We hire out talking hosts for hotels, trade fairs and restaurants, and want machines of our own. Our workshop has a bench, hand tools and a drill press, and will assemble and repair them.

Please design a humanoid service robot on a wheeled base, with a human-like head, arms and hands.

1. We need 20 a year, at a works cost below €12,000 each. All special tooling together must stay below €5,000.
2. It stands 1500 mm tall. With its arms hanging it stays within 600 x 600 mm on the floor. It weighs no more than 45 kg, so that two people can lift it.
3. Each hand holds 0.5 kg, such as a glass or leaflets. It can hold this out to a standing guest, with the middle of the grip at least 280 mm beyond the front of the base.
4. It travels at 0.5 m/s on smooth floors, climbs 1:12 ramps, stands on them with the power off, and crosses door strips 4 mm high.
5. It runs for 4 hours on a charge, at 24 V and 60 W on average. Our chargers have a 5.5 x 2.1 mm plug.
6. It carries our 7 inch touch display (glass 161 x 107 mm), with its middle 0.9 to 1.1 m above the floor, and our 12 V computer (116 x 112 x 48 mm, VESA 100 holes).
7. A press of 20 N on the screen lifts no wheel.
8. Guests and children will touch it. Where limbs close on the body or on each other, keep the 25 mm finger gap of ISO 13854. It needs an emergency stop, and must not drive down stairs.
9. An arm comes off whole with hand tools, for repair at a venue.
10. It works in dry indoor rooms.

# The design

I start with three load cases. The robot weighs about 40 kg, or 392 N. A 1:12 ramp asks for 392 / 12 = 33 N at the tyres, or 1.6 N m at each of two 200 mm wheels. The third case is the arm held level with 0.5 kg in the hand. Shoulder to elbow is 315 mm, elbow to wrist 193, and wrist to grip 72, so the load hangs 580 mm out. With my estimates of 0.7 kg for the upper arm, 0.36 for the forearm and 0.2 for the hand, the shoulder carries 1.4 + 1.5 + 1.1 + 2.8 = 6.8 N m.

**Keeping the tyres on the floor**

Two driven wheels on the middle line let the robot turn on the spot, and four corner castors keep it upright. Bolting the drives rigidly to the chassis would be cheapest, but it fails at the foot of a ramp. Trailing castors touch the floor 166 mm ahead of the axle and 206 behind it. The front pair stands 166 / 12 = 13.8 mm up when the drive wheels reach the foot, so these would hang 13.8 x 206 / 372 = 7.7 mm in the air. I therefore put both gearmotors in one folded steel cradle that swings on a pivot 105 mm ahead of the axle. It lets the wheels drop 8 mm and rise 8.8, since a ramp's top edge lifts them by the same 7.7 mm. The motors then still clear the deck by 8 mm.

Two springs press it down with 0.82 N/mm x 25 mm = 21 N each. Their lever is 167 mm against 105 for the wheels, so they add 65 N to the cradle's own 85: about 150 N on the tyres. At the ramp's foot about 115 N remain, which at a friction of 0.7 give 80 N of push, for the 33 N needed. The motors give 7.6 N m at 60 rpm, which is 0.63 m/s, and their driver keeps them to 0.5. Their spring-applied brakes hold 0.1 N m x 50 = 5 N m at each wheel.

The castors carry the other 242 N. For a 4 mm strip, a 50 mm castor needs 0.65 of its load as push, so the front pair, with about 242 x 206 / 372 = 134 N on it, needs 87 N. Rubber at a friction of 0.7 gives 105.

**A column inside a dress**

The shells could carry the load, but then nothing could be serviced with them off. A 40 x 40 x 2 steel tube, 929 mm long, stands on a deck over the motors and carries boards, converters, computer and an aluminium shoulder deck. A 40 N push at the screen acts about 0.84 m above its foot: 34 N m / 3670 mm³ = 9 MPa in the plain tube. Sleeves are welded in where bolts cross it, so that they can't crush it. The 3.2 kg battery lies low, behind the motors.

**Arms that hold a glass out**

A servo straight on the forward shoulder axis would work at its rated torque for as long as the robot offers a glass. I use a single-start worm and a 24-tooth bronze wheel. At about 50% efficiency the servo gives 10 / (24 x 0.5) = 0.8 N m for the rated 10 N m, out of a peak of 4.5. At that efficiency the lead angle of 6.4 degrees is only on the verge of locking, so friction in the servo's gears must help to hold the pose without power; if a test shows that it doesn't, this joint needs a brake too. The hollow shaft runs in bearings 41 mm apart. The arm and its load, 30 N at 98 mm outboard, put about 102 N on the outer one; raised sideways to 70 degrees, the arm adds 6.4 N m / 41 mm = 156 N.

The sideways axis has no room for a worm in the shoulder's barrel, so a 17.7 N m (peak) servo drives it directly. At the 70 degree limit it carries 6.4 N m against 7 rated, which is a thin margin.

The elbow needs 2.2 N m. A slim servo of 4.7 N m peak straight on the joint would hold almost half its stall torque. Instead it turns an 8 mm lead screw that pulls on a 22 mm lever. The effective lever is shortest, 14.9 mm, with the arm straight: 148 N, or about 0.3 N m at the servo. The same jack nods the head.

Upper-arm twist and head turn share a module with a 14:28 gear pair round a hollow shaft. It is rated at 3 N m, for the 2.2 that a bent forearm asks. The wrist has 0.35 N m, for a glass 50 mm off its axis (0.25).

Five finger servos would be simplest in the hand, but laid flat with its spool each takes 32 x 34 mm, 54 cm² for five, and the palm has at most 61 x 78 mm, or 48 cm², between wrist socket and knuckles. They go in the forearm and wind lines that pass through the wrist shaft. Latex cords open the fingers again.

**Twenty a year without moulds**

The tooling limit settles the outside. Injection moulds for the base halves alone would break it. Base and skirt are large and smooth, so they are vacuum formed from ABS over simple tools, with a 2.5 mm wall and holes drilled afterwards. The skirt's halves taper toward front and back so that they leave the tool. Head, chest, limb covers and joint housings are sintered PA12, which needs no tool and takes ribs, bosses and cable ways in one piece.

Sintering can't hold a bearing's fit. Seats are therefore 0.3 mm wide of the outer rings, which are bonded against shoulders on mandrels. Pin holes are reamed. The chassis's steel plates are laser cut, folded where they need it, and powder coated. Hollow shafts are turned from 7075 aluminium, and worms and twist gears are steel with hardened flanks.

**Leads, power and stopping**

The battery holds 24 V x 12 Ah = 288 Wh. Converters give 12 V for the computer and the sideways servos, and 7.4 V for the other servos. Each arm's three leads run through the 13 mm bore of the shoulder shaft, and two go on through the 10 mm bore of the twist shaft. They lie in slack bows where joints bend. The stop button on the back brakes the wheels at once, and 0.4 s later two relays in series cut all drives, while the computer stays on.

Drop sensors look out under the hem at the floor 268 mm ahead of the axle. The front castors touch it at 166, so there are 102 mm to stop in before an edge that lies square ahead.

**Putting it together**

Chassis and drives come first, then battery, deck and column, then the shoulder deck, built on the bench with the neck and both worm drives. Head and arms follow, and the skirt, chest and base shells last. To take an arm off, the two caps on a shoulder are levered out. Behind them are the horn's bolts, two pins with pull threads and the pivot sleeve. With these out and the leads unplugged in the chest, the arm slides from its yoke.

**What the brief gets**

1. Cost and tooling: not costed, so both limits stay open until parts, forming tools and assembly hours are priced. Formed shells, sintered parts and bought servos serve them.
2. Height 1500 mm: met. Floor space: met, about 540 x 510. Mass: about 40 kg by estimate, to be weighed.
3. Reach: met, 580 - 262 = 318 mm beyond the base. The joints' sums for 0.5 kg stay within their ratings, but the sideways shoulder's 6.4 N m against 7 rests on estimated masses: the arm has to be weighed, and made lighter or raised less far if it is over. The fingers' grip on a smooth glass is to be tested.
4. Speed: met on mapped floors away from drops, 0.5 m/s; elsewhere I limit it to 0.25. Ramp: met on the slope, 7.6 N m a wheel against 1.6, and the brakes hold 10 N m against 3.3. Its top edge: met, since there the wheels must rise 7.7 mm and can rise 8.8; with less, a castor pair would lift and the robot rock over. Castors farther out (see 7) will ask for more. Door strips: to be tested, since they rely on dry tyres.
5. Running time: met with a new battery, 288 / 60 = 4.8 h; once it holds less than 240 Wh, or 83%, it must be replaced. The charging socket suits the plug.
6. Display and computer: met, with the screen's middle at 1009 mm.
7. Screen press: met. A castor pair lifts at 242 N x 166 mm / 1.0 m = 40 N, so a hard shove will still rock it. Lest it fall on a child, it needs castors farther out, with wheel travel and drop sensors to match, and a tipping test. The wider base must keep to the 600 mm, the 45 kg and the 280 mm reach.
8. Finger gaps: open at the elbow, where the 25 mm drawn leave nothing for tolerances, so the covers' edges must be cut back by the sum of these; met beside the upper chest, where a hanging arm leaves 207 - 40 - 137 = 30 mm, or 26 when twisted by 45 degrees, as its corners then reach 44 mm out. Arms set 10 mm closer in would leave only 16. Missed beside the skirt: when a hanging hand turns inward by about 56 degrees, its thumb reaches some 77 mm from the wrist's axis and leaves 207 - 77 - 112 = 18 mm, so the controller must swing the arm out first. Under the jaw, a nod of 20 degrees would leave an estimated 22 at full turn. The nod therefore ends at 15: the jaw's nearest edge is about 50 mm ahead of the nod axis, so it gains 50 x tan 5° = 4 mm, which makes 26. As this starts from an estimate, the gap has to be measured in the model over the whole turn, and the jaw's edge raised if it is under 25. The nod is limited to 6 N m. Missed in the armpit: as a raised arm comes down, the gap between its head and the yoke closes to 1 mm, so it needs a flexible guard before children may touch it; its shape and fixing have to be worked out. At the waist a bent forearm twisted fully inward could touch the skirt or the other arm, so the controller stops it 25 mm short. Emergency stop: met for the wheels, but it also lets the arms sink, so for them it stays open until they have brakes. Stairs: missed at full speed where the map lacks them. At an edge 35 degrees askew only about 102 - 79 x tan 35° = 47 mm remain, since the front castors run 79 mm farther out than the front sensors. I estimate 67 mm to stop from 0.4 m/s, so near mapped drops and off the map the robot keeps to 0.25, which needs at most 67 x 0.25 / 0.4 = 42 mm. From 0.5 m/s it needs up to 67 x (0.5 / 0.4)² = 105 mm, so stairs are marked on the map before it runs there. These figures are to be tested. As a map can be wrong, sensors above the hem, which hides the farther floor from the present ones, must see 125 mm ahead of each front castor; their places have to be worked out. The model that follows doesn't have the castors farther out, the armpit guard, the shorter elbow covers, the sensors above the hem or the arms' brakes yet, and these hold up its release.
9. Arm removal: to be tested. The 12 x 5.5 plugs would measure 13.2 across their corners, so these are rounded by 1 mm, which leaves 12.6 to pass the 13 mm bore.
10. Dry rooms: met. Nothing is sealed against rain, so it can't go outdoors.

One more trade-off is mine: the arms have no brakes. Without power the worms should hold, which is to be tested, but sideways shoulders, twists and elbows sink. That can trap a hand or spill a hot drink, so these joints need brakes that close without power and can be released by hand to free someone; their room and weight have to be worked out, as the sideways servos have little torque to spare.

design.py (build123d, millimetres) builds the pieces and their assembly, and ends with product, the parts list, where each made piece names the folder of its shop programs. Its other words: bodies: what moves as one, the first standing still; joins: how the copies of a body hold; joints: a tree, each at 0 in the pose drawn; stops: copies that meet at the end of a range; loops: pins that close a linkage; couples: gears, screws, belts and cables; rolls: how it runs on the floor; springs: their two ends; cables: drawn only; order: each copy with the way it comes from, and how far; show: about six seconds of the product at work; along: threaded on before the wire is fixed; yearly: how many are made in a year; spec: the ratings, loads, sizes and flows of such a product; drives: what moves each axis; tools: tool points with their payload; tolerances: datums, sizes and fits that matter, by piece. Part 1 of 5:

FILE: design.py
"""Humanoid service robot on a wheeled base. It faces -x, its left side is -y, and its column stands on the z axis."""
import math
from bisect import bisect
from collections import namedtuple
from contextlib import contextmanager
from functools import cache
from itertools import accumulate

from build123d import *


ADD, CUT, KEEP = Mode.ADD, Mode.SUBTRACT, Mode.INTERSECT
BOTH = (-1, 1)
LEFT, RIGHT = FRONT, REAR = BOTH
X, Y, Z = Vector(1, 0, 0), Vector(0, 1, 0), Vector(0, 0, 1)
FAR = 400

# ---------------------------------------------------------------- skeleton
HEIGHT = 1500
SHOULDER_Z, ARM_Y = 1155, 207
UPPER_ARM, FOREARM, PALM = 315, 193, 86
NECK_X, NOD_Z = -20, 1315
WHEEL_D, WHEEL_W, TRACK = 200, 36, 340
Pose = namedtuple("Pose", "forward elbow fingers thumb")
POSE = {LEFT: Pose(0, 3, 6, 10), RIGHT: Pose(13, 37, 24, 8)}
FORWARD_RANGE, SIDEWAYS_RANGE, TWIST_RANGE, ELBOW_RANGE = (-30, 120), (0, 70), (-60, 60), (0, 90)
WRIST_RANGE, FINGER_RANGE, NOD_RANGE = (-90, 90), (0, 90), (-20, 15)

# ---------------------------------------------------------------- skin
# Rows: height, front x, back x, half width, fullness in front, fullness behind (2 is an ellipse), x of the widest line
BASE = ((-30, -267, 283, 261, 2.5, 2.3), (15, -263, 279, 256, 2.5, 2.3), (70, -258, 274, 247, 2.5, 2.3), (130, -248, 262, 227, 2.5, 2.3),
        (190, -234, 238, 200, 2.5, 2.2), (250, -218, 202, 162, 2.5, 2.2), (300, -206, 162, 130, 2.6, 2.2), (335, -197, 132, 115, 2.7, 2.3),
        (365, -191, 114, 109, 2.7, 2.4), (410, -183, 98, 104, 2.7, 2.4))
SKIRT = ((260, -200, 116, 106, 2.7, 2.4), (350, -187, 109, 106, 2.7, 2.4), (450, -170, 100, 109, 2.6, 2.4), (600, -143, 88, 114, 2.5, 2.4),
         (700, -126, 82, 117, 2.4, 2.4), (760, -118, 74, 110, 2.4, 2.4), (820, -113, 66, 102, 2.4, 2.4), (880, -112, 66, 104, 2.4, 2.4),
         (940, -112, 67, 108, 2.4, 2.4), (1020, -112, 68, 110, 2.4, 2.4))
CHEST = ((900, -114, 70, 109, 2.4, 2.4, 0), (920, -117, 71, 112, 2.5, 2.4, 0), (940, -123, 72, 117, 2.9, 2.4, 0), (970, -130, 74, 124, 3.3, 2.5, 0),
         (1010, -132, 76, 130, 3.4, 2.6, 0), (1050, -126, 77, 134, 3.2, 2.8, 0), (1085, -106, 77, 137, 2.9, 3.0, 0), (1125, -88, 75, 139, 3.0, 3.2, 0),
         (1165, -75, 70, 140, 3.3, 3.3, 0), (1192, -69, 62, 139, 3.2, 3.2, 0), (1208, -66, 52, 126, 2.8, 2.8, -3), (1220, -64, 41, 84, 2.3, 2.3, -10),
         (1229, -62, 29, 56, 2.1, 2.1, -17), (1240, -60, 21, 42, 2.0, 2.0, -20), (1252, -59, 20, 40, 2.0, 2.0, -20))
HEAD = ((1262, -116, -84, 13, 2, 2, -100), (1267, -123, -62, 25, 2, 2, -92), (1280, -127, -36, 39, 2, 2, -76), (1300, -128, 0, 52, 2.1, 2, -54),
        (1330, -129, 36, 64, 2.2, 2, -34), (1365, -128, 60, 72, 2.3, 2.1, -24), (1400, -126, 69, 75, 2.4, 2.2, -22), (1440, -116, 62, 72, 2.3, 2.2, -22),
        (1470, -98, 44, 57, 2.1, 2.1, -24), (1488, -74, 22, 39, 2, 2, -25), (1497, -50, 0, 20, 2, 2, -25), (HEIGHT, -29, -21, 3.5, 2, 2, -25))
YOKE = ((-29, -40, 40, 7, 3, 3), (-24, -45, 45, 19, 3, 3), (-12, -49, 49, 28, 3, 3), (5, -51, 51, 32, 3, 3), (25, -49, 49, 36, 2.8, 2.8),
        (42, -45, 45, 41, 2.3, 2.3), (56, -43, 43, 43, 2, 2), (80, -43, 43, 43, 2, 2))
UPPER = ((-350, -33, 33, 33, 2.7, 2.7), (-315, -34, 34, 33, 2.7, 2.7), (-260, -37, 37, 35.5, 2.6, 2.6), (-200, -39.5, 39.5, 38, 2.6, 2.6),
         (-130, -41.5, 41.5, 40, 2.6, 2.6), (-75, -41.5, 41.5, 40, 2.6, 2.6), (-55, -40.5, 40.5, 38.5, 2.6, 2.6), (-40, -38, 38, 35, 2.5, 2.5))
LOWER = ((-205, -20, 20, 19.5, 2, 2), (-190, -21.5, 21.5, 21, 2.1, 2.1), (-170, -24.5, 24.5, 23.5, 2.3, 2.3), (-145, -27, 27, 26, 2.4, 2.4),
         (-100, -29.5, 29.5, 27.5, 2.4, 2.4), (-55, -31.5, 31.5, 29, 2.4, 2.4), (-25, -31, 31, 29, 2.5, 2.5), (10, -30.5, 30.5, 29, 2.5, 2.5))
HAND = ((-95, -38, 38, 8.5, 5, 5), (-78, -39, 39, 10.5, 5, 5), (-55, -38, 38, 13, 3.6, 3.6), (-35, -33, 32, 14.5, 2.8, 2.8), (-18, -23, 22, 16, 2.3, 2.3), (-8, -19, 19, 17.5, 2, 2), (5, -19, 19, 18.5, 2, 2))
SEAM_DRAFT = 0.05  # the skirt's halves leave their tools along x
WALL, LIMB_WALL, PANEL, BOND, SEAM = 2.5, 2, 2, 0.1, 0.2
BASE_Z, BASE_SEAM_X, COLLAR_TOP = (25, 334), 15, 360
SKIRT_Z, CHEST_Z, SKULL_SEAM_X = (352, 926), (916, 1236), 14
CHEST_SEAM = ((0, 1218), (NECK_X, 1232))  # x, z: the seam runs over the shoulders to the middle of the neck
SIDE_PANEL = ((-182, 212), (-163, 250), (-120, 275), (-60, 286), (2, 286), (58, 273), (92, 246), (94, 210), (56, 183), (-9, 162), (-76, 154), (-137, 157), (-172, 176))  # x, z
COLLAR_EDGE = {FRONT: ((0, 196), (36, 209), (60, 254), (75, 290), (94, 314), (112, 323), (150, 325)),
               REAR: ((0, 204), (52, 212), (80, 238), (92, 273), (104, 309), (118, 323), (150, 325))}  # y, z
FRONT_PANEL = ((69, 652), (52, 428), 24)  # top corner and bottom corner (y, z), corner radius
PANEL_VIEW = 30  # the waist panels' outlines are drawn on a plane turned so far from the side
MIDRIFF_PANEL = ((-67, 831), (58, 843), (58, 912), (-65, 890))
HIP_PANEL = ((-88, 753), (-52, 775), (-5, 782), (22, 790), (42, 806), (49, 788), (42, 756), (22, 737), (-12, 734), (-54, 742))
BAND_Z = (843, 912)  # the midriff band runs on round the back
SCREEN_X, SCREEN_Z, SCREEN, SCREEN_BOX = -144, 1009, (161, 107), (182, 128)  # the glass is that of a 7 inch module, 1280 x 800
ARMHOLE_R, ARMHOLE_FOOT, ARMHOLE_Y = 45, 1025, 112
NECK_R, NECK_Z, NECK_SEAM = 36, (1218, NOD_Z + 12), (1260, 1.5, 0.6)  # the seam round the neck: height, width, depth
EAR_X, EAR_Z, EAR, EAR_Y = -22, 1397, (70, 82), 67
EYE_Y, EYE_Z, EYE_X, EYE_YAW, EYE = 33, 1394, -103, 20, (29, 27)
JAW_LINE = ((-118, 1258), (-94, 1277), (-14, 1345), (80, 1352))
JAW_PORT_AT, JAW_PORT = (55, 1282), 14  # angle from the front, height
WEBCAM_AT, MIC_AT = (-160, 0, 1130), (-128, -27)
FACE_CAMERA, CAMERA_VIEW, CAMERA_PLUG = Vector(-109, 0, 1432), 70, (6.8, 3.2)
FINGER_GAP = 25  # by ISO 13854: left between the covers' edges in front of the bent elbow and behind the straight one, and under the jaw at full nod

# ---------------------------------------------------------------- standard parts
CLEAR = {2: 2.4, 2.2: 2.6, 2.9: 3.4, 3: 3.4, 4: 4.5, 5: 5.5, 8: 9}
PILOT = {2.2: 1.7, 2.9: 2.3}
INSERT_LENGTH = {3: 4, 4: 6}
BEARINGS = {"608": (8, 12.5, 22, 7), "688": (8, 10.6, 16, 5), "695": (5, 7.6, 13, 4), "6001": (12, 17.1, 28, 8), "6800": (10, 12.9, 19, 5),
            "6801": (12, 14.9, 21, 5), "6803": (17, 19.9, 26, 5), "6804": (20, 23.8, 32, 7), "6805": (25, 28.8, 37, 7)}
CLIPS = {12: (11.5, 1, 15.2), 14: (13.4, 1, 17.6), 20: (19, 1.2, 23.6)}  # DIN 471: groove, thickness, outside
SHIMS, SHIM = {8: 12.4, 14: 19, 20: 23.6}, 0.5  # bore: outside; each is picked from 0.1 to 1.0 thick, to leave under 0.1 of end play
# Sintering can't hold a bearing's fit: the outer rings are bonded with epoxy against their shoulders, on mandrels that set line and centre distance
SEAT_PLAY = 0.3
PRINTED_UNDER, PRESS = 0.05, 0.04  # small holes close up in sintering, and are reamed for their grooved pins
LOCK_NUTS = {4: (7, 3.2, 1.8), 5: (8, 4.7, 1.5), 8: (13, 6.8, 2.4)}  # ISO 10511: flats, height, collar
HEX_PLAY, PRINTED_PLAY = 0.1, 0.35
WASHER, NUT = (9, 4.3, 0.8), (7, 3.2)  # ISO 7089 and ISO 4032, for M4
WAVE_WASHER, LARGE_WASHER = (24, 13, 0.5), (24, 8.4, 2)  # DIN 137 for M12, and ISO 7093 for M8
PANEL_HOLE = 22.4  # for 22 mm panel devices, IEC 60947-5-1
# Servos: the shaft is the z axis, the top face is z = 0, and the case runs toward +x
Servo = namedtuple("Servo", "length width height shaft_in lug_length lug_width lug_z lug_t pitch across hole boss_d boss_h spline spline_h")
LARGE = Servo(66, 30, 58, 16, 82, 28, -6, 4, 74, 18, 4.5, 20, 3, 8, 7)
SLIM = Servo(41, 20.5, 28.5, 10.25, 54.5, 18, -6, 2.5, 48, 10, 3.4, 13, 2, 6, 6)
MICRO = Servo(23, 12, 27, 6, 32, 12, -6, 2, 28, 0, 2.6, 9, 1.5, 4, 4)
SPLINE_TEETH, SPLINE_DEPTH, SPLINE_PRESS = 25, 0.3, 0.03
BUS_SERVO = ((-33, 33), (-16.4, 16.4), (-44, 20))

# ---------------------------------------------------------------- chassis
STEEL = 4
PLATE_D, PLATE_Z = 480, 28
EDGE_BREAK = 0.3  # on both faces of the plate's rim, which a hand reaches under the hem; it is milled, but not drawn
FLOOR_Z = PLATE_Z + STEEL
AXLE_Z = WHEEL_D / 2
MOTOR_Y, MOTOR_SIDE, MOTOR_HOLES, MOTOR_SHAFT, MOTOR_PILOT = 138, 80, 66.5, 15, 34
# A wave washer on each pivot damps the swing by friction, with about 15 N at the tyres.
CRADLE_Z, CRADLE_HALF, CRADLE_EAR, CHEEK_TOP = 48, 42, (80, 98), 146
SWING_X, SWING_Z, SWING_EYE, SWING_HOLE, SWING_Y, SWING_BOLTS = -105, 74, 14, 12, 135, (11, 111)
Spring = namedtuple("Spring", "wire outer coils free fitted")
SPRING, SPRING_AT, POST_HOLE, BUMP, BUFFER = Spring(1.6, 24, 7, 75, 50), (62, 116), 15, 15, (22, 10.5, 2)
DECK_Z, DECK, DECK_WALL_X, DECK_BOLTS, DECK_WINDOW = 160, (152, 180), 48, (67, 70), (40, 52)
CASTER_AT, CASTER_D, CASTER_TRAIL, CASTER_H, CASTER_PLATE, CASTER_HOLES, CASTER_ROOM = (186, 124), 50, 20, 67, 52, 38, 49
BRIDGE_W, BRIDGE_IN, BRIDGE_BOLTS = 54, 70, (15, 52)
BATTERY_X, BATTERY = 116, (76, 180, 168)
STRAP_T, STRAP_W, STRAP_OUT, STRAP_BOLT = 2, 40, 116, 107
BATTERY_PAD, PAD_SQUEEZE = (STRAP_W - 4, 160, 5, 3), 1
DRIVER_X, DRIVER, DRIVER_HOLES, LUG_T = -116, (66, 122, 30), (44, 138), 3
TAB_R, TAB_ANGLES, TAB_PLAY = 230, {"middle": (-5, 5), "left": (-55, -47), "right": (47, 55)}, 0.3
# The drop sensors look out under the hem, each with its cone of 25 degrees free through a notch in the plate: two at each end, and one outside each drive wheel's track
DROP_R, DROP_FRONT, DROP_Y, DROP_ANGLE, DROP_NOTCH = 232, 226, 45, 61, (2, 16)
DROP_H, DROP_TILT, DROP_SENSOR, DROP_EAR, DROP_SCREWS = 10, 45, (16, 12, 16), 14, (-7, 13)
CONTACT_X, CONTACT_Y, CONTACT_SCREWS, CONTACT_H = 112, 160, 12, 10
COLUMN, COLUMN_WALL, FLANGE, FLANGE_T, FLANGE_BOLTS = 40, 2, 100, 6, 80
SHOULDER_DECK_Z, SHOULDER_DECK_T, SHOULDER_DECK = SHOULDER_Z - 44, 6, (120, 232, 25)
COLUMN_Z = (DECK_Z + STEEL + FLANGE_T, SHOULDER_DECK_Z - SHOULDER_DECK_T - FLANGE_T)
SLEEVE_D, SLEEVE_WALL = 8, 1.5
SADDLE_Z, SADDLE_LOOP = 1084, 14
HARNESS_Y, HARNESS_HOLE = 37, 17
RING_Z, RING_T, RING_HUB, RING_SCREW_ANGLE, CHEST_RIB_Z = (455, 800), 12, 10, 140, (936, 1084)
BOARD, BOARD_HOLES, BOARD_T, TRAY_T, TRAY_BOSS, TRAY_BOLTS = (110, 120), (100, 110), 1.6, 3, 7, 40
POWER_BOARD_Z, SERVO_BOARD_Z = 264, 1010
# The middles of the plugs on the boards: across, and up
POWER_PLUGS = {"battery": (-10, -51), "main switch": (28, -51), "charging socket": (-39, -54.5), "charging contacts": (-39, -47), "stop button": (46, 17), "computer converter": (46, -6),
               "wheel driver": (-48, -38), "7.4 V converter": (-48, -26), "12 V converter": (-48, -14), "driver data": (46, 27), "computer": (-52, 36),
               "left brake": (-48, -2), "right brake": (-48, 6),
               **{f"drop sensor {k + 1}": (-36 + 12 * k, 54) for k in range(6)}, **{f"sonar {k + 1}": at for k, at in enumerate(((36, 54), (47, 45), (47, 36)))}}
SERVO_PLUGS = {"7.4 V in": (-8, -47), "12 V in": (16, -52), "computer": (0, 60), "eyes": (28, 54)}
SERVO_ROWS = {"sideways": -36, "twist": -18, "elbow and hand": 0, "forward": 18, "neck": 36}  # the buses' plugs lie along both side edges
ALLOY = 3
SCANNER_X, SCANNER_Z, SCANNER_SLOT, SCANNER_HOLES, SCANNER_SHELF = -104, 308, (337, 347), 44, (80, 146, 76)
RACK_Z, RACK, RACK_BOLTS = 620, (116, 270), 250
COMPUTER, VESA, CONVERTER, CONVERTER_LUGS, CONVERTER_Z = (116, 112, 48), 100, (74, 66, 30), 88, (-78, 0, 78)
BIG_CONVERTER_H = 44
SONAR_AT, SONAR_D = ((0, 590), (-32, 500), (32, 500)), 16
SPEAKER_AT, VENT_AT, STOP_Z = (58, 872), ((48, 760), (62, 760), (76, 766)), 1150  # angle from the front, height
SOCKET_AT, SWITCH_AT, SWITCH_DEPTH, SWITCH_TABS = (80, 222), (80, 260), 24, (6.3, 0.8, 10)  # the main switch stands high, clear of the sprung tyre
SIDE_PANEL_SCREWS, SCREW_PAD = ((48, 222), (112, 232)), (12, 6)

# ---------------------------------------------------------------- joints
Gear = namedtuple("Gear", "module teeth shift backlash")
# Shoulder forward: a single-start worm, right-handed, and a throated wheel: about 330 MPa along one line of contact at the rated 10 N m
WORM_WHEEL, WORM_D, WORM_L, WHEEL_FACE, WHEEL_HUB, WHEEL_HEX = Gear(2, 24, 0, 0.2), 18, 21, 14, (36, 8), 21
LEAD_ANGLE = math.degrees(math.asin(WORM_WHEEL.module / WORM_D))
WORM_LEAD = math.pi * WORM_WHEEL.module / math.cos(math.radians(LEAD_ANGLE))
WORM_X = (WORM_D + WORM_LEAD * WORM_WHEEL.teeth / math.pi) / 2
BOX_Y, BOX_X, BOX_W, BOX_TOP, BOX_FOOT = 88, (-30, 50), 24, 31, SHOULDER_DECK_Z - SHOULDER_Z
WHEEL_D_OVER, WHEEL_ROOM, LID_T, CAP_NUT_Z = 54, (56, -9.5, 15.5), 2, 14
CAP_T, CAP_SCREWS, WORM_ROOM, WORM_BEARINGS, YOKE_BOLTS, YOKE_FACE = 8, 18.5, 26.8, (-38, 24), 40, 68
STOP_PIN, STOP_PIN_HOLE, STOP_PIN_Z, STOP_PIN_R, STOP_LUG = 8, 7.98, -30, 7.5, ((19.5, 29.5), 12, (-16, -1))
SHAFT_END = BOX_Y + YOKE_FACE - ARM_Y
# Two dowels drive the yoke (14 MPa on its nylon at the peak of 20 N m), and its four bolts are drawn down on steel sleeves, so that no creep lets them go.
# Yoke and shaft are a marked pair: bolted up, they are reamed together for the dowels, and the nylon springs back behind the reamer
YOKE_WEB, YOKE_DOWEL, YOKE_SLEEVE_D, YOKE_SLEEVE_FLANGE = 6, 6, 7, (11, 1)
# Shoulder sideways
KNUCKLE_R, KNUCKLE_L, KNUCKLE_NECK, KNUCKLE_FOOT, CHEEK, CAP_SEAT, CAP_D, HORN_HOLES = 31, 36.5, -46, -72, 37.5, 44, 34, 17
KNUCKLE_SCREWS, KNUCKLE_GRIP, KNUCKLE_FLOOR, NUT_PLATE = (22, -35), 6, 8, (33, 33, 3, STEEL)
HUB_HEX, HUB_T, HUB_PIN, HUB_PIN_HOLE, HUB_PIN_L, PULL_THREAD = 28, 6, 4, 3.98, 10, (2.5, 5)
PIN_NECK = (3.4, 0.6)  # the relief between the diamond pin's nose and its shank: diameter and width
CAP_RING, CAP_RING_Z, CAP_RING_SQUEEZE = (30.5, 1.5), 1.9, 0.3
CAP_BORE, CAP_LAND, CAP_LEAD_IN = 33, 2.3, 20  # the ring's bore and its length; from there a cone opens to the mouth, by ISO 3601-2, with its edges rounded by blasting
# Upper-arm twist and head turn: z runs from the fixed link's face into the housing
TWIST_GEAR, TWIST_PINION, TWIST_HEX, TWIST_BOLTS, TWIST_FLANGE = Gear(1, 28, -0.3, 0.1), Gear(1, 14, 0.3, 0.1), 14.5, 30, (38, 4)
TWIST_Z, TWIST_BEARINGS, TWIST_SERVO, TWIST_SCREWS = (7, 31), (9, 26), (-16.8, -12.6, 52), (11, (13, 25))
# The pinion runs between a 695 and a 6800 bearing, so that the servo gives torque alone. The flanks are hardened: 720 MPa at the rated 3 N m, and 1170 at the peak
TWIST_TEETH, PINION_BRIDGE = (32, 42), (43, 49)
GEAR_GIVE = 0.8  # before it is on its shaft, the gear moves aside so far for the pinion's small bearing
# Two lugs under the housing meet two on the fixed link just beyond the range, so that a joint without power can't wind up its leads or lose a turn of its servo
TWIST_LUG_D, ROCKER_LUG_D, TWIST_LUG_H, TWIST_LUG_ANGLE, TWIST_OVERRUN = (39.5, 50), 44.5, 6, 60, 5
# Elbow and neck nod
FORK, FORK_W, BARREL_R, GAP, PIVOT_SEAT, LEVER = 24, 36, 28, 10, 12, 22
BARREL_WALL, ELBOW_LEAD = -6, (-5, 4)  # where the wall round the back of the elbow ends; the y and the width of the cable's slit in it
AXLE_HOLE, AXLE_SPIGOT, AXLE_FLAT, AXLE_END = 7, 6.9, 0.6, FORK + ALLOY - 0.2
JACK_PIN, JACK_PIN_HOLE, CROSS_PIN_HOLE, JACK_BEARING_Z, JACK_FOOT, JACK_CAP, JACK_CAP_SCREWS, JACK_CAP_HOLE = 5, 5.1, 2.98, 4, -5, (36, 36, 5, STEEL), 26, 23
ELBOW_LEVER_ANGLE, ELBOW_JACK, NOD_JACK, ROCKER_TOP = 45, (-10, -198), (-16, -125), 32
JACK_SERVO_Z, JACK_SCREW, JACK_LEAD, JACK_ROD, NUT_HOLES, JACK_PIN_Z = -8, (8, 72), 8, 78, 16, 17
ARM_COVER_RECESSES = ((11, 11), (16, 7))  # wide and high: a round one and an oblong one for the screws
ARM_PLATE_TOP, ARM_COVER_TOP, ARM_COVER_SCREWS, ARM_COVER_GRIP, ELBOW_EAR = -79, -48, ((4, -202), (4, -257)), 5, 24
NECK_FOOT_H, NECK_FOOT_FLOOR, NECK_FOOT_SCREWS, NECK_COVER_Z = 26, 7, (7, 19), 1230
Pot = namedtuple("Pot", "bore rotor case height ear")
SMALL_POT, LARGE_POT, POT_FLAT, POT_EAR_T = Pot(10.5, 13, 22, 4.5, 15), Pot(18, 22, 34, 6, 21), 0.8, 1.5
# Forearm and wrist
WRIST_GEAR, WRIST_PINION, WRIST_TOP = Gear(0.8, 18, -0.2, 0.08), Gear(0.8, 12, 0.4, 0.08), -151
WRIST_CENTRES = 12.25  # the shifted teeth ask for 12.15, and the sintered housing for 0.1 more
WRIST_SERVO = (-0.6 * WRIST_CENTRES, -0.8 * WRIST_CENTRES, -143)
FINGER_SERVO_Z, FINGER_SERVO_PITCH, BED_Y, WEB, WRIST_SCREWS, FOREARM_SCREWS = -52, 13, 2, (16.4, 19.4), (-161, -170), (-36, -178)
SPOOL_X, SPOOL_D, SPOOL_CORE, SPOOL_Z, SPOOL_FLANGE, SPOOL_EYE = 7.5, 12, 8, (2, 7), 1, (1, 4.6)
# The lines run down the lane between the spools, level with their grooves, and bend only in polished eyelets: one under the spools, and one in each end of the wrist shaft
LINE_Y, TENDON_EYE, EYELET, EYELET_HOLE = 14.5, (0, 15.5, -112), (6, 3, 4), 6.1  # the eyelet's outside, throat and shank
FOREARM_POST = (9, 20, -119)
SPOOL_RATIO = 5  # a finger that shuts takes up 33 of line
# Hand
FINGER_W, FINGER_T, FINGER_PITCH, TONGUE, JOINT_GAP, CORD_R, FINGER_PIN, TIP = 15.5, 15, 18, 7, 0.4, 4.5, 3, 22
CORD_WAY = 2.4
LINKS = {"Long finger link": 38, "Medium finger link": 34, "Short finger link": 26}
DIGITS = {"thumb": "Short finger link", "index finger": "Medium finger link", "middle finger": "Long finger link", "ring finger": "Medium finger link", "little finger": "Short finger link"}
THUMB_AT, THUMB_WAY, THUMB_FLEX = (-38, 15, -42), (-0.3, 0.35, -0.89), (0.7, 0.7, 0)
PALM_COVER, PALM_SCREWS, WRIST_SOCKET, WRIST_BORE = (52, 42, -47), 19, 16, 12.04
WRIST_NOTCH, WRIST_PIN_Z = (4, 4), -9  # a cross pin in the palm lies in this notch of the shaft (its floor's x, and its width): it keys the hand, and keeps it on
# Head
HEAD_Z = NOD_Z + ROCKER_TOP
FRAME_X, FRAME_LUGS, SKULL_SCREWS, EYE_SCREWS = -8, (54, (1380, 1415)), (38, 1386), 19.5
CHEST_SCREWS = ((106, 950), (62, 1211))

# Turned pieces: diameter and z along the outside, then along the bore, both with z rising
Turned = namedtuple("Turned", "outside inside", defaults=((),))
WORM_FOOT = BOX_FOOT + LARGE.boss_h + 1  # it stays 1 off the servo's boss, and its socket 1 off the spline's end, so that the bearings take all its thrust
WORM = Turned(((16.2, WORM_FOOT), (17, WORM_FOOT + 0.4), (17, -33), (19.8, -33), (19.8, -30), (12, -30), (12, -WORM_L / 2 - 5), (WORM_D + 4, -WORM_L / 2), (WORM_D + 4, WORM_L / 2), (12, WORM_L / 2 + 5),
               (12, 24 - SHIM), (8, 24 - SHIM), (8, 30.6), (7.2, 31)))
SHOULDER_SHAFT = Turned(((49, SHAFT_END), (50, SHAFT_END + 0.5), (50, -45), (28.5, -45), (28.5, -24), (25, -24), (25, -7.8), (23.5, -7), (23.5, 17), (20, 17), (20, 27.4), (19.2, 27.8), (18, 27.8), (18, 34.6), (17.2, 35)),
                        ((13, SHAFT_END), (13, 35)))
TWIST_SHAFT = Turned(((TWIST_FLANGE[0], 0), (TWIST_FLANGE[0], TWIST_FLANGE[1]), (19.5, TWIST_FLANGE[1]), (19.5, 9), (17, 9), (17, 30.6), (16.4, 30.9), (16.4, 41.5), (14, 41.5), (14, 45.2), (13.4, 45.5)), ((10, 0), (10, 45.5)))
TWIST_GEAR_BLANK = Turned(((19.8, TWIST_Z[1]), (19.8, TWIST_TEETH[0]), (29.4, TWIST_TEETH[0]), (29.4, TWIST_TEETH[1])), ((TWIST_HEX, TWIST_Z[1]), (TWIST_HEX, TWIST_TEETH[1])))
# On the servo's own axes: the hub round the spline, the teeth, and the outer journal
TWIST_PINION_BLANK = Turned(((9.4, 2.5), (10, 2.8), (10, 8), (11.8, 8), (11.8, 9.5), (16.6, 9.5), (16.6, 20.5), (7.4, 20.5), (7.4, 21), (5, 21), (5, 24.7), (4.4, 25)))
WRIST_SHAFT = Turned(((11.2, -FOREARM - WRIST_SOCKET), (12, -FOREARM - WRIST_SOCKET + 0.4), (12, WRIST_TOP), (14.5, WRIST_TOP), (14.5, WRIST_TOP + 0.6), (15.7, WRIST_TOP + 0.6), (15.7, WRIST_TOP + 6)),
                     ((EYELET_HOLE, -FOREARM - WRIST_SOCKET), (EYELET_HOLE, WRIST_TOP + 6)))
PIVOT_AXLE = Turned(((AXLE_SPIGOT - 0.6, -AXLE_END), (AXLE_SPIGOT, 0.3 - AXLE_END), (AXLE_SPIGOT, -FORK), (7.7, -FORK), (8, 0.4 - FORK), (8, PIVOT_SEAT + 5), (SMALL_POT.bore, PIVOT_SEAT + 5),
                     (SMALL_POT.bore, FORK - 0.4), (SMALL_POT.bore - 0.8, FORK), (AXLE_SPIGOT, FORK), (AXLE_SPIGOT, AXLE_END - 0.3), (AXLE_SPIGOT - 0.6, AXLE_END)))
AXLE_SPACER = Turned(((10.5, -FORK), (10.5, -PIVOT_SEAT - 5)), ((8.1, -FORK), (8.1, -PIVOT_SEAT - 5)))
PIVOT_SLEEVE = Turned(((7.4, BUS_SERVO[0][1]), (8, BUS_SERVO[0][1] + 0.3), (8, CAP_SEAT), (10.5, CAP_SEAT), (10.5, CAP_SEAT + 1), (15, CAP_SEAT + 1), (15, CAP_SEAT + 2)),
                      ((4.2, BUS_SERVO[0][1]), (4.2, CAP_SEAT + 2)))  # a forked lever goes under its head
YOKE_SLEEVE = Turned(((YOKE_SLEEVE_D - 0.6, 0), (YOKE_SLEEVE_D, 0.3), (YOKE_SLEEVE_D, YOKE_WEB), (YOKE_SLEEVE_FLANGE[0], YOKE_WEB), (YOKE_SLEEVE_FLANGE[0], YOKE_WEB + YOKE_SLEEVE_FLANGE[1])),
                     ((CLEAR[4], 0), (CLEAR[4], YOKE_WEB + YOKE_SLEEVE_FLANGE[1])))
COUPLING = Turned(((15, -5.5), (15, JACK_BEARING_Z), (12, JACK_BEARING_Z), (12, 21.1), (11.2, 21.5)))
JACK_ROD_BLANK = Turned(((22, 5), (22, 11), (13, 11), (13, JACK_ROD + 4), (11, JACK_ROD + 5)))
CONTACT = Turned(((4, -20), (4, -1.5), (3, -1.5), (3, 0), (14, 0), (14, 2), (12, 3)))
SWING_COLLAR = MOTOR_Y - SWING_Y
SWING_GRIP = SWING_COLLAR + STEEL + 0.7
SWING_BUSH = Turned(((18, 0), (18, SWING_COLLAR), (SWING_HOLE - 0.1, SWING_COLLAR), (SWING_HOLE - 0.1, SWING_GRIP - 0.3), (SWING_HOLE - 0.7, SWING_GRIP)), ((8.2, 0), (8.2, SWING_GRIP)))
SPRING_SEAT = CRADLE_Z + STEEL - FLOOR_Z
SPRING_POST = Turned(((8.4, 0), (9, 0.3), (9, SPRING_SEAT + BUMP), (19, SPRING_SEAT + BUMP), (19, SPRING_SEAT + SPRING.fitted), (26, SPRING_SEAT + SPRING.fitted), (26, SPRING_SEAT + SPRING.fitted + 4)))


# ================================================================ features
def rod(a, b, d, mode=ADD):
    a, b = Vector(a), Vector(b)
    with BuildSketch(Plane(a, z_dir=b - a)) as circle:
        Circle(d / 2)
    extrude(circle.sketch, amount=(b - a).length, mode=mode)


def bore(a, b, d):
    rod(a, b, d, CUT)


def rounds(spots, d, start, end, mode=CUT):
    """Holes or bosses at spots (a point and an axis each), from start to end along the axis."""
    with BuildSketch(*[Plane(Vector(point) + axis * start, z_dir=axis) for point, axis in spots]) as circles:
        Circle(d / 2)
    extrude(circles.sketch, amount=end - start, mode=mode)


def block(xs, ys, zs, mode=ADD, r=0, about=Axis.Z):
    """A box between two values of x, y and z, its edges along one axis rounded."""
    spans = [sorted(span) for span in (xs, ys, zs)]
    box = Solid.make_box(*(b - a for a, b in spans), Plane(Vector(*(a for a, b in spans))))
    add(box.fillet(r, box.edges().filter_by(about)) if r else box, mode=mode)


def both(half):
    return -half, half


def revolved(points, mode=ADD):
    """A body turned about z from (diameter, z) points."""
    with BuildSketch(Plane.XZ) as section:
        Polygon(*[(d / 2, z) for d, z in points], align=None)
    revolve(section.sketch.faces(), Axis.Z, mode=mode)


def turned(piece):
    revolved([*piece.outside, *(piece.inside or ((0, piece.outside[0][1]), (0, piece.outside[-1][1])))[::-1]])


def drilled(point, axis, d, depth):
    """A blind hole with its drill's point."""
    add(Plane(point, z_dir=-axis) * (Solid.make_cylinder(d / 2, depth) + Pos(0, 0, depth) * Solid.make_cone(d / 2, 0, 0.3 * d)), mode=CUT)


def grid(a, b):
    return [(i * a / 2, j * b / 2) for i in BOTH for j in BOTH]


def polar(r, angle):
    return r * math.cos(math.radians(angle)), r * math.sin(math.radians(angle))


def circle_of(d, start=45, count=4):
    return [polar(d / 2, start + k * 360 / count) for k in range(count)]


def on_z(points, z, axis=Z):
    return [(Vector(x, y, z), axis) for x, y in points]


def plan(spots):
    return [(point.X, point.Y) for point, axis in spots]


def shifted(spots, by):
    return [(point + axis * by, axis) for point, axis in spots]


def insert_holes(piece):
    for d, spots in INSERTS[piece]:
        rounds(spots, d + 1, -INSERT_LENGTH[d] - 1.5, 0)


def spline_outline(d):
    return [polar(d / 2 - SPLINE_DEPTH * (k % 2), k * 180 / SPLINE_TEETH) for k in range(2 * SPLINE_TEETH)]


def splined(d, z0, z1, mode):
    with BuildSketch(Plane.XY.offset(z0)) as teeth:
        Polygon(*spline_outline(d - SPLINE_PRESS * (mode == CUT)), align=None)
    extrude(teeth.sketch, amount=z1 - z0, mode=mode)


def hexagon(flats):
    return [polar(flats / math.sqrt(3), 30 + 60 * k) for k in range(6)]


def hex_seat(flats, z0, z1):
    with BuildSketch(Plane.XY.offset(z0)) as waste:
        Circle(flats)
        Polygon(*hexagon(flats - HEX_PLAY), align=None, mode=CUT)
    extrude(waste.sketch, amount=z1 - z0, mode=CUT)


def tip_d(gear):
    return round(gear.module * (gear.teeth + 2 + 2 * gear.shift), 1)


def involute(gear, helix=0):
    """Teeth of 20 degrees: their root radius, and half the angle that one takes up at a radius."""
    m, n, lean = gear.module, gear.teeth, math.cos(math.radians(helix))
    pressure = math.atan(math.tan(math.radians(20)) / lean)
    pitch = m * n / lean / 2
    thick = (m * (math.pi / 2 + 2 * gear.shift * math.tan(math.radians(20))) - gear.backlash) / lean

    def half(r):
        a = math.acos(min(pitch * math.cos(pressure) / r, 1))
        return math.degrees(thick / pitch / 2 + math.tan(pressure) - pressure - math.tan(a) + a)

    return pitch + m * (gear.shift - 1.25), half


def gear_face(gear):
    """One of its teeth lies on +x."""
    (root, half), n, tip = involute(gear), gear.teeth, tip_d(gear) / 2
    radii, edges = spread(root, tip, 6), []
    for k in range(n):
        at = 360 * k / n
        edges += [Edge.make_spline([Vector(polar(r, at - half(r))) for r in radii]),
                  Edge.make_three_point_arc(polar(tip, at - half(tip)), polar(tip, at), polar(tip, at + half(tip))),
                  Edge.make_spline([Vector(polar(r, at + half(r))) for r in radii[::-1]]),
                  Edge.make_three_point_arc(polar(root, at + half(root)), polar(root, at + 180 / n), polar(root, at + 360 / n - half(root)))]
    return Face(Wire(edges))


def folded(points, t, width, plane):
    """A folded strip: points run along the middle of the sheet in the plane, and it stands width wide across it."""
    with BuildSketch(plane) as section:
        with BuildLine():
            FilletPolyline(*points, radius=t * 1.5)
        trace(line_width=t)
    extrude(section.sketch, amount=width / 2, both=True)


# ================================================================ sculpted bodies
def spread(start, end, count):
    return tuple(start + (end - start) * k / (count - 1) for k in range(count))


HALF = {FRONT: spread(-90, 90, 25), REAR: spread(90, 270, 25)}
ROUND = spread(0, 360, 33)[:-1]


def row_at(rows, z):
    """The row at height z, on curves that pass through the given rows and never overshoot them."""
    k = min(max(bisect([r[0] for r in rows], z) - 1, 0), len(rows) - 2)
    step = rows[k + 1][0] - rows[k][0]
    t, out = (z - rows[k][0]) / step, []
    for i in range(1, len(rows[0])):
        before, here, after = ((rows[j + 1][i] - rows[j][i]) / (rows[j + 1][0] - rows[j][0]) for j in (max(k - 1, 0), k, min(k + 1, len(rows) - 2)))
        p, q = (2 * a * here / (a + here) if a * here > 0 else 0 for a in (before, after))
        out.append((1 + 2 * t) * (1 - t) ** 2 * rows[k][i] + t * (1 - t) ** 2 * step * p + t * t * (3 - 2 * t) * rows[k + 1][i] + t * t * (t - 1) * step * q)
    return out


def bump(value, centre, width):
    return math.exp(-((value - centre) / width) ** 2)


def hips(x, y, z):
    """A ledge runs under each hip panel."""
    ledge = 5 * bump(z, 718 + ((x + 48) / 14) ** 2, 19) * bump(x, -42, 50)
    return Vector(0, ledge * y / 110, 0)


def bust(x, y, z):
    """The breasts, and the collar bones, which meet in a V on the breastbone, with a hollow above each."""
    collar = 3 * bump(z - abs(y), 1112, 15) - 7 * bump(z - abs(y), 1140, 18)
    out = 11 * bump(abs(y), 88, 34) * bump(z, 1018, 48) + collar * bump(z, 1170, 38)
    return Vector(-out * min(x / 90, 0) ** 2, 0, 0)


def hollows(x, y, z):
    """The eye sockets, and the dip under the lips."""
    return Vector((6 * bump(abs(y), EYE_Y - 3, 19) * bump(z, EYE_Z + 1, 13) + 3 * bump(y, 0, 22) * bump(z, 1296, 7)) * (x < -60), 0, 0)


def features(x, y, z):
    """Nose, nostrils, brow, cheeks, lips and chin."""
    ridge = 15 * bump(z, 1356, 27 if z > 1356 else 8) * bump(y, 0, 7.5 + 3 * bump(z, 1352, 14)) + 5 * bump(abs(y), 12, 6) * bump(z, 1352, 7)
    lips = (6 * bump(z, 1323, 5) + 6 * bump(z, 1309, 5)) * bump(y, 0, 19) - 2 * bump(z, 1316, 3) * bump(y, 0, 27)
    rest = 2.5 * bump(z, 1416, 8) * bump(abs(y), 28, 24) + 3.5 * bump(abs(y), 40, 16) * bump(z, 1360, 17) + 2 * bump(y, 0, 16) * bump(z, 1280, 10)
    return hollows(x, y, z) - Vector((ridge + lips + rest) * (x < -60), 0, 0)


RELIEF = {SKIRT: hips, CHEST: bust, HEAD: hollows}


def skin_point(rows, z, angle, relief=None):
    """The skin at height z and an angle from the front (0) over the right side (90) to the back (180)."""
    front, back, half, n_front, n_back, mid = (*row_at(rows, z), 0)[:6]
    c, s = polar(1, angle)
    n = n_front if c > 0 else n_back
    full = (abs(c) ** n + abs(s) ** n) ** (-1 / n)
    reach = ((front if c > 0 else back) - mid) * abs(c) * full
    point = Vector(mid + reach, (half - SEAM_DRAFT * abs(reach) * (rows == SKIRT)) * s * full, z)
    relief = relief or RELIEF.get(rows)
    return point + relief(*point) if relief else point


def skin_normal(rows, z, angle):
    up = skin_point(rows, z + 0.5, angle) - skin_point(rows, z - 0.5, angle)
    along = skin_point(rows, z, angle + 0.5) - skin_point(rows, z, angle - 0.5)
    return up.cross(along).normalized()


def skin_spot(rows, angle, z, depth=0.0):
    """A point that lies depth under the skin, and the way out there."""
    normal = skin_normal(rows, z, angle)
    return skin_point(rows, z, angle) - normal * depth, normal


def contour(rows, z, angles, depth):
    """Points of the section at z that lie depth under the skin."""
    points = []
    for angle in angles:
        point, normal = skin_spot(rows, angle, z)
        across = Vector(normal.X * (rows != SKIRT or abs(point.X) > 1e-6), normal.Y, 0)
        points.append(point - across * depth / (1 - normal.Z ** 2))
    return points


def levels(z0, z1, step=18):
    """Heights for a loft that is trimmed to z0 and z1 afterwards."""
    return spread(z0 - step, z1 + step, round((z1 - z0) / step) + 3)


@cache
def layer(rows, heights, angles, outer, inner=None):
    """A piece of wall that follows the skin between two depths (negative: above it); with no inner depth it is solid to its chord."""
    wires, knots = [], list(range(len(angles)))
    for z in heights:
        a = contour(rows, z, angles, outer)
        if inner is None:
            back = [Edge.make_line(a[-1], a[0])]
        else:
            b = contour(rows, z, angles, inner)
            back = [Edge.make_line(a[-1], b[-1]), Edge.make_spline(b[::-1], parameters=knots), Edge.make_line(b[0], a[0])]
        wires.append(Wire([Edge.make_spline(a, parameters=knots), *back]))
    return Solid.make_loft(wires)


@cache
def body(rows, heights, depth=0.0, angles=ROUND, relief=None):
    """The solid inside the skin, or inside a depth under it."""
    wires = []
    for z in heights:
        points = [skin_spot(rows, a, z, depth)[0] if depth else skin_point(rows, z, a, relief) for a in angles]
        if z in (heights[0], heights[-1]):
            points = [Vector(p.X, p.Y, sum(q.Z for q in points) / len(points)) for p in points]
        wires.append(Wire([Edge.make_spline(points, periodic=True, parameters=list(range(len(angles) + 1)))]))
    return Solid.make_loft(wires)


def steps(rows, count, slant=1.0):
    """Heights at even steps along the skin, closer where it slopes."""
    fine = spread(rows[0][0], rows[-1][0], 600)
    run = [0, *accumulate(math.hypot(b - a, slant * (row_at(rows, b)[2] - row_at(rows, a)[2])) for a, b in zip(fine, fine[1:]))]
    return tuple(fine[min(bisect(run, s - 1e-9), len(fine) - 1)] for s in spread(0, run[-1], count))


def trim(z0, z1, xs=both(FAR), ys=both(FAR)):
    block(xs, ys, (z0, z1), KEEP)


def half_x(end, at=0.0):
    return at + end * SEAM, end * FAR


def spot_plane(spot):
    return Plane(spot[0], x_dir=Z.cross(spot[1]), z_dir=spot[1])


# ================================================================ where screws and inserts stand
def lug_holes(servo):
    middle = servo.length / 2 - servo.shaft_in
    return sorted({(middle + x, y) for x, y in grid(servo.pitch, servo.across)})


def moved(at, spots):
    return [((at * Pos(point)).position, (at * Pos(axis)).position - at.position) for point, axis in spots]


def lug_spots(at, servo, far_side=False):
    """Where a servo's lugs bear on what carries it, and the way its screws come from."""
    return moved(at, on_z(lug_holes(servo), servo.lug_z - servo.lug_t * far_side, Z if far_side else -Z))


def eye_plane(side):
    out = Vector(polar(1, 180 - side * EYE_YAW))
    return spot_plane((Vector(EYE_X, side * EYE_Y, EYE_Z), out))


def sonar_spot(y, z):
    angle = math.degrees(math.atan2(y / row_at(SKIRT, z)[2], 1))
    return skin_spot(SKIRT, angle, z)


def ring_spots(z):
    return [skin_spot(SKIRT, side * RING_SCREW_ANGLE, z, WALL + BOND) for side in BOTH]


def column_spots(heights, x=-COLUMN / 2, axis=X):
    return [(Vector(x, 0, z), axis) for z in heights]


def thumb_plane(side):
    """The thumb's first joint on a hand of that side: it points along -z and bends toward +y."""
    at, way, flex = (Vector(x, -side * y, z) for x, y, z in (THUMB_AT, THUMB_WAY, THUMB_FLEX))
    return Plane(at, x_dir=flex.cross(-way), z_dir=-way)


def finger_servo_at(k):
    """The finger servos stand in a row, their shafts to the front and to the rear in turn."""
    off = SPOOL_X * (-1) ** k
    return Location(Plane((-off, BED_Y - MICRO.lug_z + MICRO.lug_t, FINGER_SERVO_Z - k * FINGER_SERVO_PITCH), x_dir=X * (-1) ** k, z_dir=Y))


ENDS, SIDES = {FRONT: "Front", REAR: "Rear"}, {LEFT: "Left", RIGHT: "Right"}
WORM_SERVO_AT = Pos(WORM_X, 0, BOX_FOOT) * Rot(0, 0, 180)
TWIST_SERVO_AT = Pos(TWIST_SERVO) * Rot(180, 0, 0)
WRIST_SERVO_AT = Pos(WRIST_SERVO) * Rot(0, 0, 95) * Rot(180, 0, 0)
JACK_SERVO_AT = Pos(0, 0, JACK_SERVO_Z)
ALONG_Y = Rot(-90, 0, 0)
BOX_AT = {side: Pos(0, side * BOX_Y, SHOULDER_Z) * Rot(0, 0, 180 * (side == RIGHT)) for side in BOTH}
BOX_FOOT_SPOTS = on_z([(x, side * 22) for x in (-22, 12) for side in BOTH], BOX_FOOT, -Z)
BOX_FACE_SPOTS = [(Vector(side * 14, -BOX_W, BOX_FOOT + 13), -Y) for side in BOTH]
CAP_SPOTS = on_z([(WORM_X, side * CAP_SCREWS) for side in BOTH], BOX_TOP)
LID_SPOTS = [(Vector(BOX_X[0], y, z), -X) for y, z in ((3, -35), (-14, 22))]
LARGE_POT_SPOT, SMALL_POT_SPOT = (Vector(0, BOX_W + 4, -LARGE_POT.ear), Y), (Vector(SMALL_POT.ear, PIVOT_SEAT + 6, 0), Y)
TWIST_SPOTS = [(Vector(i * TWIST_SCREWS[0], side * FORK, z), Y * side) for side in BOTH for i in BOTH for z in TWIST_SCREWS[1]]
NECK_FOOT_SPOTS = [(Vector(i * TWIST_SCREWS[0], side * FORK, z), Y * side) for side in BOTH for i in BOTH for z in NECK_FOOT_SCREWS]
NECK_FOOT_BASE = on_z(grid(18, 20), 0)
HORN_SPOTS = [(Vector(-CHEEK, y, z), -X) for y, z in circle_of(HORN_HOLES)]
HUB_AT, HUB_PINS = Location(Plane(X * -CHEEK, x_dir=Y, z_dir=-X)), circle_of(HORN_HOLES, 0, 2)
JACK_CAP_SPOTS = on_z(grid(JACK_CAP_SCREWS, JACK_CAP_SCREWS), JACK_FOOT, -Z)
KNUCKLE_SPOTS = {side: [(Vector(i * KNUCKLE_SCREWS[0], side * BUS_SERVO[1][1], KNUCKLE_SCREWS[1]), Y * side) for i in BOTH] for side in BOTH}
WRIST_SPOTS = [(Vector(end * WEB[0], 0, z), X * end) for end in BOTH for z in WRIST_SCREWS]
FOREARM_SPOTS = {side: [(Vector(x, side * y, z), Y * side) for x, y, z in ((0, FORK - 1, FOREARM_SCREWS[0]), FOREARM_POST, (0, WEB[0], FOREARM_SCREWS[1]))] for side in BOTH}
PALM_SPOTS = {side: [(Vector(i * PALM_SCREWS, side * 6, PALM_COVER[2]), Y * side) for i in BOTH] for side in BOTH}
WRIST_PIN_AT = Vector(WRIST_NOTCH[0] + FINGER_PIN / 2 + 0.02, 0, WRIST_PIN_Z)
BOARD_SPOTS = on_z(grid(*BOARD_HOLES), TRAY_T + TRAY_BOSS)
TRAY_SPOTS = on_z([(0, i * TRAY_BOLTS / 2) for i in BOTH], 0, -Z)
SCREEN_SPOTS = [(Vector(SCREEN_X + 7, y, SCREEN_Z + z), X) for y, z in grid(SCREEN[0] + 11, 80)]
CHEST_SPOTS = [(Vector(0, side * y, z), X) for y, z in CHEST_SCREWS for side in BOTH]
MASK_SPOTS = [(Vector(NECK_X + FRAME_X, side * FRAME_LUGS[0], z), X) for side in BOTH for z in FRAME_LUGS[1]]
SKULL_SPOTS = [(Vector(SKULL_SEAM_X + 12, side * SKULL_SCREWS[0], SKULL_SCREWS[1]), X) for side in BOTH]
EYE_SPOTS = on_z([(0, i * EYE_SCREWS) for i in BOTH], 0, -Z)
STOP_SPOT = (Vector(row_at(CHEST, STOP_Z)[1] - 2, 0, STOP_Z), X)
WEBCAM_FOOT = Vector(SCREEN_X + 4, 0, WEBCAM_AT[2] - 32)
CONTACT_SPOTS = on_z([(0, i * CONTACT_SCREWS) for i in BOTH], 0)

INSERTS = {
    **{f"{name} front ring": [(4, column_spots([z]))] for name, z in zip(("Lower", "Upper"), RING_Z)},
    **{f"{name} rear ring": [(4, ring_spots(z))] for name, z in zip(("Lower", "Upper"), RING_Z)},
    "Board tray": [(3, BOARD_SPOTS), (4, TRAY_SPOTS)],
    "Contact block": [(3, CONTACT_SPOTS)],
    "Screw pad": [(3, on_z([(0, 0)], 0))],
    "Chest shell": [(3, SCREEN_SPOTS + CHEST_SPOTS), (4, column_spots(CHEST_RIB_Z) + [(WEBCAM_FOOT, Z)])],
    "Worm box": [(4, BOX_FOOT_SPOTS), (3, BOX_FACE_SPOTS)],
    "Twist housing": [(3, TWIST_SPOTS)],
    "Forearm frame": [(3, [spot for side in BOTH for spot in FOREARM_SPOTS[side][:-1]])],
    "Wrist housing": [(3, WRIST_SPOTS + [FOREARM_SPOTS[side][-1] for side in BOTH])],
    **{f"{SIDES[side]} palm": [(3, PALM_SPOTS[side])] for side in BOTH},
    "Neck foot": [(3, NECK_FOOT_SPOTS)],
    "Neck rocker": [(3, on_z(circle_of(TWIST_BOLTS), ROCKER_TOP))],
    "Head frame": [(3, SKULL_SPOTS)],
    "Face mask": [(3, MASK_SPOTS)],
}


# ================================================================ base and skirt
def side_panel_screws(side):
    return [skin_spot(BASE, side * angle, z) for angle, z in SIDE_PANEL_SCREWS]


def socket_spot(side):
    angle, z = SOCKET_AT if side == LEFT else SWITCH_AT
    return skin_spot(BASE, side * angle, z)


def base_holes(end):
    """Drilled after forming: diameter and spots."""
    screws = (CLEAR[3], [side_panel_screws(side)[end == REAR] for side in BOTH])
    return [screws, (40, [socket_spot(side) for side in BOTH])] if end == FRONT else [screws]


def skirt_holes(end):
    if end == REAR:
        return [(CLEAR[4], [spot for z in RING_Z for spot in shifted(ring_spots(z), WALL + BOND)]), (25, [skin_spot(SKIRT, a, SPEAKER_AT[1]) for a in (155, 180, 205)])]
    return [(30, [sonar_spot(*at) for at in SONAR_AT]), (46, [skin_spot(SKIRT, side * SPEAKER_AT[0], SPEAKER_AT[1]) for side in BOTH]),
            (16, [skin_spot(SKIRT, side * a, z) for a, z in VENT_AT for side in BOTH])]

@cache
def make_base_shell(end):
    with BuildPart() as shell:
        add(layer(BASE, levels(*BASE_Z), spread(-100, 100, 29) if end == FRONT else HALF[REAR], 0, WALL))
        trim(*BASE_Z, half_x(end, BASE_SEAM_X))
        for d, spots in base_holes(end):
            rounds(spots, d, -10, 10)
    return shell.part


@cache
def make_hem_tab(end, where):
    """Bonded into a base shell."""
    foot, top, mouth = BASE_Z[0], FLOOR_Z + 24, 2 * TAB_R
    with BuildPart() as tab:
        with BuildSketch(Plane.XY.offset(foot)):
            Polygon((0, 0), *[(end * x, y) for x, y in (polar(FAR, a) for a in TAB_ANGLES[where][::end])], align=None)
            Circle(TAB_R, mode=CUT)
        extrude(amount=top - foot)
        add(layer(BASE, levels(foot, top), HALF[end], WALL + BOND), mode=KEEP)
        add(layer(BASE, spread(FLOOR_Z + 7, FLOOR_Z + 40, 4), HALF[end], WALL + 4), mode=CUT)
        revolved([(mouth - 2, PLATE_Z - 1.6), (mouth + 4, PLATE_Z - TAB_PLAY), (PLATE_D, PLATE_Z - TAB_PLAY), (PLATE_D, FLOOR_Z), (mouth + 4, FLOOR_Z), (mouth - 2, FLOOR_Z + 1.5)], CUT)
    return tab.part


@cache
def make_collar(end):
    """The black collar between base and skirt, with a tongue down the front and the back."""
    edge = COLLAR_EDGE[end]
    with BuildPart() as collar:
        angles = spread(-104, 104, 29) if end == FRONT else HALF[REAR]
        add(layer(BASE, levels(edge[0][1], COLLAR_TOP), angles, -PANEL - BOND, -BOND))
        with BuildSketch(Plane.YZ):
            with BuildLine():
                hem = Spline(*[(-y, z) for y, z in edge[:0:-1]], *edge)
                Polyline(hem @ 1, (edge[-1][0], COLLAR_TOP), (-edge[-1][0], COLLAR_TOP), hem @ 0)
            make_face()
        extrude(amount=FAR, both=True, mode=KEEP)
        with BuildPart():  # the lip that closes round the skirt
            add(layer(BASE, levels(COLLAR_TOP - 3, COLLAR_TOP, 6), spread(angles[0] - 4, angles[-1] + 4, 29), -PANEL / 2))
            trim(COLLAR_TOP - 3, COLLAR_TOP)
        add(body(SKIRT, spread(COLLAR_TOP - 4, COLLAR_TOP + 4, 3), -0.9), mode=CUT)
        trim(0, COLLAR_TOP + 1, half_x(end, BASE_SEAM_X))
        if end == FRONT:
            block((-FAR, -45), both(FAR), SCANNER_SLOT, CUT)  # the scanner looks out here
    return collar.part


@cache
def make_side_panel(side):
    """The black oval: it ties the base shells together, and carries the charging socket (left) or the main switch (right)."""
    with BuildPart() as panel:
        add(layer(BASE, levels(150, 290), spread(side * 80 - 60, side * 80 + 60, 21), -PANEL - BOND, -BOND))
        with BuildSketch(Plane.XZ):
            with BuildLine():
                Spline(*SIDE_PANEL, periodic=True)
            make_face()
        extrude(amount=FAR, both=True, mode=KEEP)
        socket = [socket_spot(side)]
        rounds(socket, 38, -3.5, 1, ADD)
        rounds(socket, 8.2 if side == LEFT else PANEL_HOLE, -5, 5)
        rounds(socket, 14 if side == LEFT else 31, 0, 6)
        rounds(side_panel_screws(side), 4, -1, 5)
        rounds(side_panel_screws(side), 6.8, PANEL - 0.2, 5)
    return panel.part


@cache
def make_screw_pad():
    """Bonded inside a base shell for a side panel's screw."""
    d, height = SCREW_PAD
    with BuildPart() as pad:
        revolved([(0, -height), (d - 3, -height), (d, -1), (d, -0.1), (d / 2, 0), (0, 0)])
        insert_holes("Screw pad")
        bore((0, 0, 0), -Z * height, CLEAR[3])
    return pad.part


@cache
def make_skirt(end):
    with BuildPart() as shell:
        add(layer(SKIRT, levels(*SKIRT_Z, 14), HALF[end], 0, WALL))
        trim(*SKIRT_Z, half_x(end))
        for d, spots in skirt_holes(end):
            rounds(spots, d, -12, 10)
    return shell.part


@cache
def make_front_panel():
    """The black panel on the skirt, which carries the ultrasonic sensors."""
    (top_y, top_z), (foot_y, foot_z), r = FRONT_PANEL
    with BuildPart() as panel:
        add(layer(SKIRT, levels(foot_z, top_z), spread(-48, 48, 17), -PANEL - BOND, -BOND))
        with BuildSketch(Plane.YZ) as outline:
            Polygon((-foot_y, foot_z), (foot_y, foot_z), (top_y, top_z), (-top_y, top_z), align=None)
            fillet(outline.vertices(), r)
        extrude(amount=-FAR, mode=KEEP)
        sonars = [sonar_spot(*at) for at in SONAR_AT]
        rounds(sonars, 22, -10, 1, ADD)
        rounds(sonars, SONAR_D + 0.1, -11, 5)
    return panel.part


def waist_plane(side):
    return Plane((0, 0, 0), x_dir=polar(1, side * PANEL_VIEW), z_dir=polar(1, side * PANEL_VIEW - 90))


@cache
def make_midriff_panel(side):
    """A speaker stands behind it."""
    with BuildPart() as panel:
        add(layer(SKIRT, levels(825, 915, 14), spread(side * 52 - 38, side * 52 + 38, 15), -PANEL - BOND, -BOND))
        with BuildSketch(waist_plane(side)) as outline:
            Polygon(*MIDRIFF_PANEL, align=None)
            fillet(outline.vertices().sort_by(Axis.X)[:2], 8)
        extrude(amount=FAR, both=True, mode=KEEP)
        trim(0, HEIGHT, half_x(FRONT))
        speaker = skin_spot(SKIRT, side * SPEAKER_AT[0], SPEAKER_AT[1])
        with BuildPart():
            rounds([speaker], 44, -7, 5, ADD)
            rounds([speaker], 36, -8, 6)
            add(layer(SKIRT, levels(825, 915, 14), spread(side * 55 - 30, side * 55 + 30, 9), -PANEL / 2, 15), mode=KEEP)
        rounds(moved(Location(spot_plane(speaker)), on_z([(0, 0), *circle_of(12, 0, 6), *circle_of(24, 30, 6)], 0)), 2, -5, 6)
    return panel.part


@cache
def make_rear_band():
    """The midriff band's back; warm air leaves by its slots."""
    with BuildPart() as band:
        add(layer(SKIRT, levels(*BAND_Z, 14), HALF[REAR], -PANEL - BOND, -BOND))
        trim(*BAND_Z, half_x(REAR))
        with BuildSketch(Plane.YZ):
            with Locations((0, SPEAKER_AT[1])), GridLocations(0, 6, 1, 3):
                SlotOverall(110, 2.5)
        extrude(amount=FAR, mode=CUT)
    return band.part


@cache
def make_hip_panel(side):
    """It covers the air inlets."""
    with BuildPart() as panel:
        add(layer(SKIRT, levels(730, 810, 10), spread(side * 46 - 44, side * 46 + 44, 17), -PANEL - BOND, -BOND))
        with BuildSketch(waist_plane(side)):
            with BuildLine():
                Spline(*HIP_PANEL[:5])
                Spline(*HIP_PANEL[4:], HIP_PANEL[0])
            make_face()
        extrude(amount=FAR, both=True, mode=KEEP)
        for angle, z in VENT_AT:
            rounds(moved(Location(spot_plane(skin_spot(SKIRT, side * angle, z))), on_z([(0, 0), *circle_of(9, 0, 6)], 0)), 2, -3, 5)
    return panel.part


@cache
def make_ring(z, end):
    """Half a former for the skirt: a hub round the column, two spokes (three in the front half) and a rim."""
    heights, half = levels(z - RING_T / 2, z + RING_T / 2, 10), COLUMN / 2
    with BuildPart() as ring:
        add(layer(SKIRT, heights, HALF[end], WALL + BOND))
        add(layer(SKIRT, levels(z - RING_T, z + RING_T, 10), spread(HALF[end][1], HALF[end][-2], 21), WALL + 11), mode=CUT)
        with BuildPart():
            block((0, end * (half + RING_HUB)), both(half + 5), (z - RING_T / 2, z + RING_T / 2))
            if end == FRONT:
                block((0, -FAR), both(5), (z - RING_T / 2, z + RING_T / 2))
            block((0, end * 7), both(FAR), (z - RING_T / 2, z + RING_T / 2))
            add(layer(SKIRT, heights, HALF[end], WALL + 4), mode=KEEP)
        trim(z - RING_T / 2, z + RING_T / 2, (end * 0.5, end * FAR))
        block(both(half), both(half + 0.2), (0, HEIGHT), CUT)
        if end == REAR:
            rounds(column_spots([z], half), CLEAR[4], 0, RING_HUB)
            rounds(column_spots([z], half), 7.6, RING_HUB, FAR)
        insert_holes(f"{'Lower' if z == RING_Z[0] else 'Upper'} {ENDS[end].lower()} ring")
    return ring.part


# ================================================================ chest and neck
def chest_body(depth=0.0):
    return body(CHEST, steps(CHEST, 40, 0.8), depth, spread(180, 540, 49)[:-1])
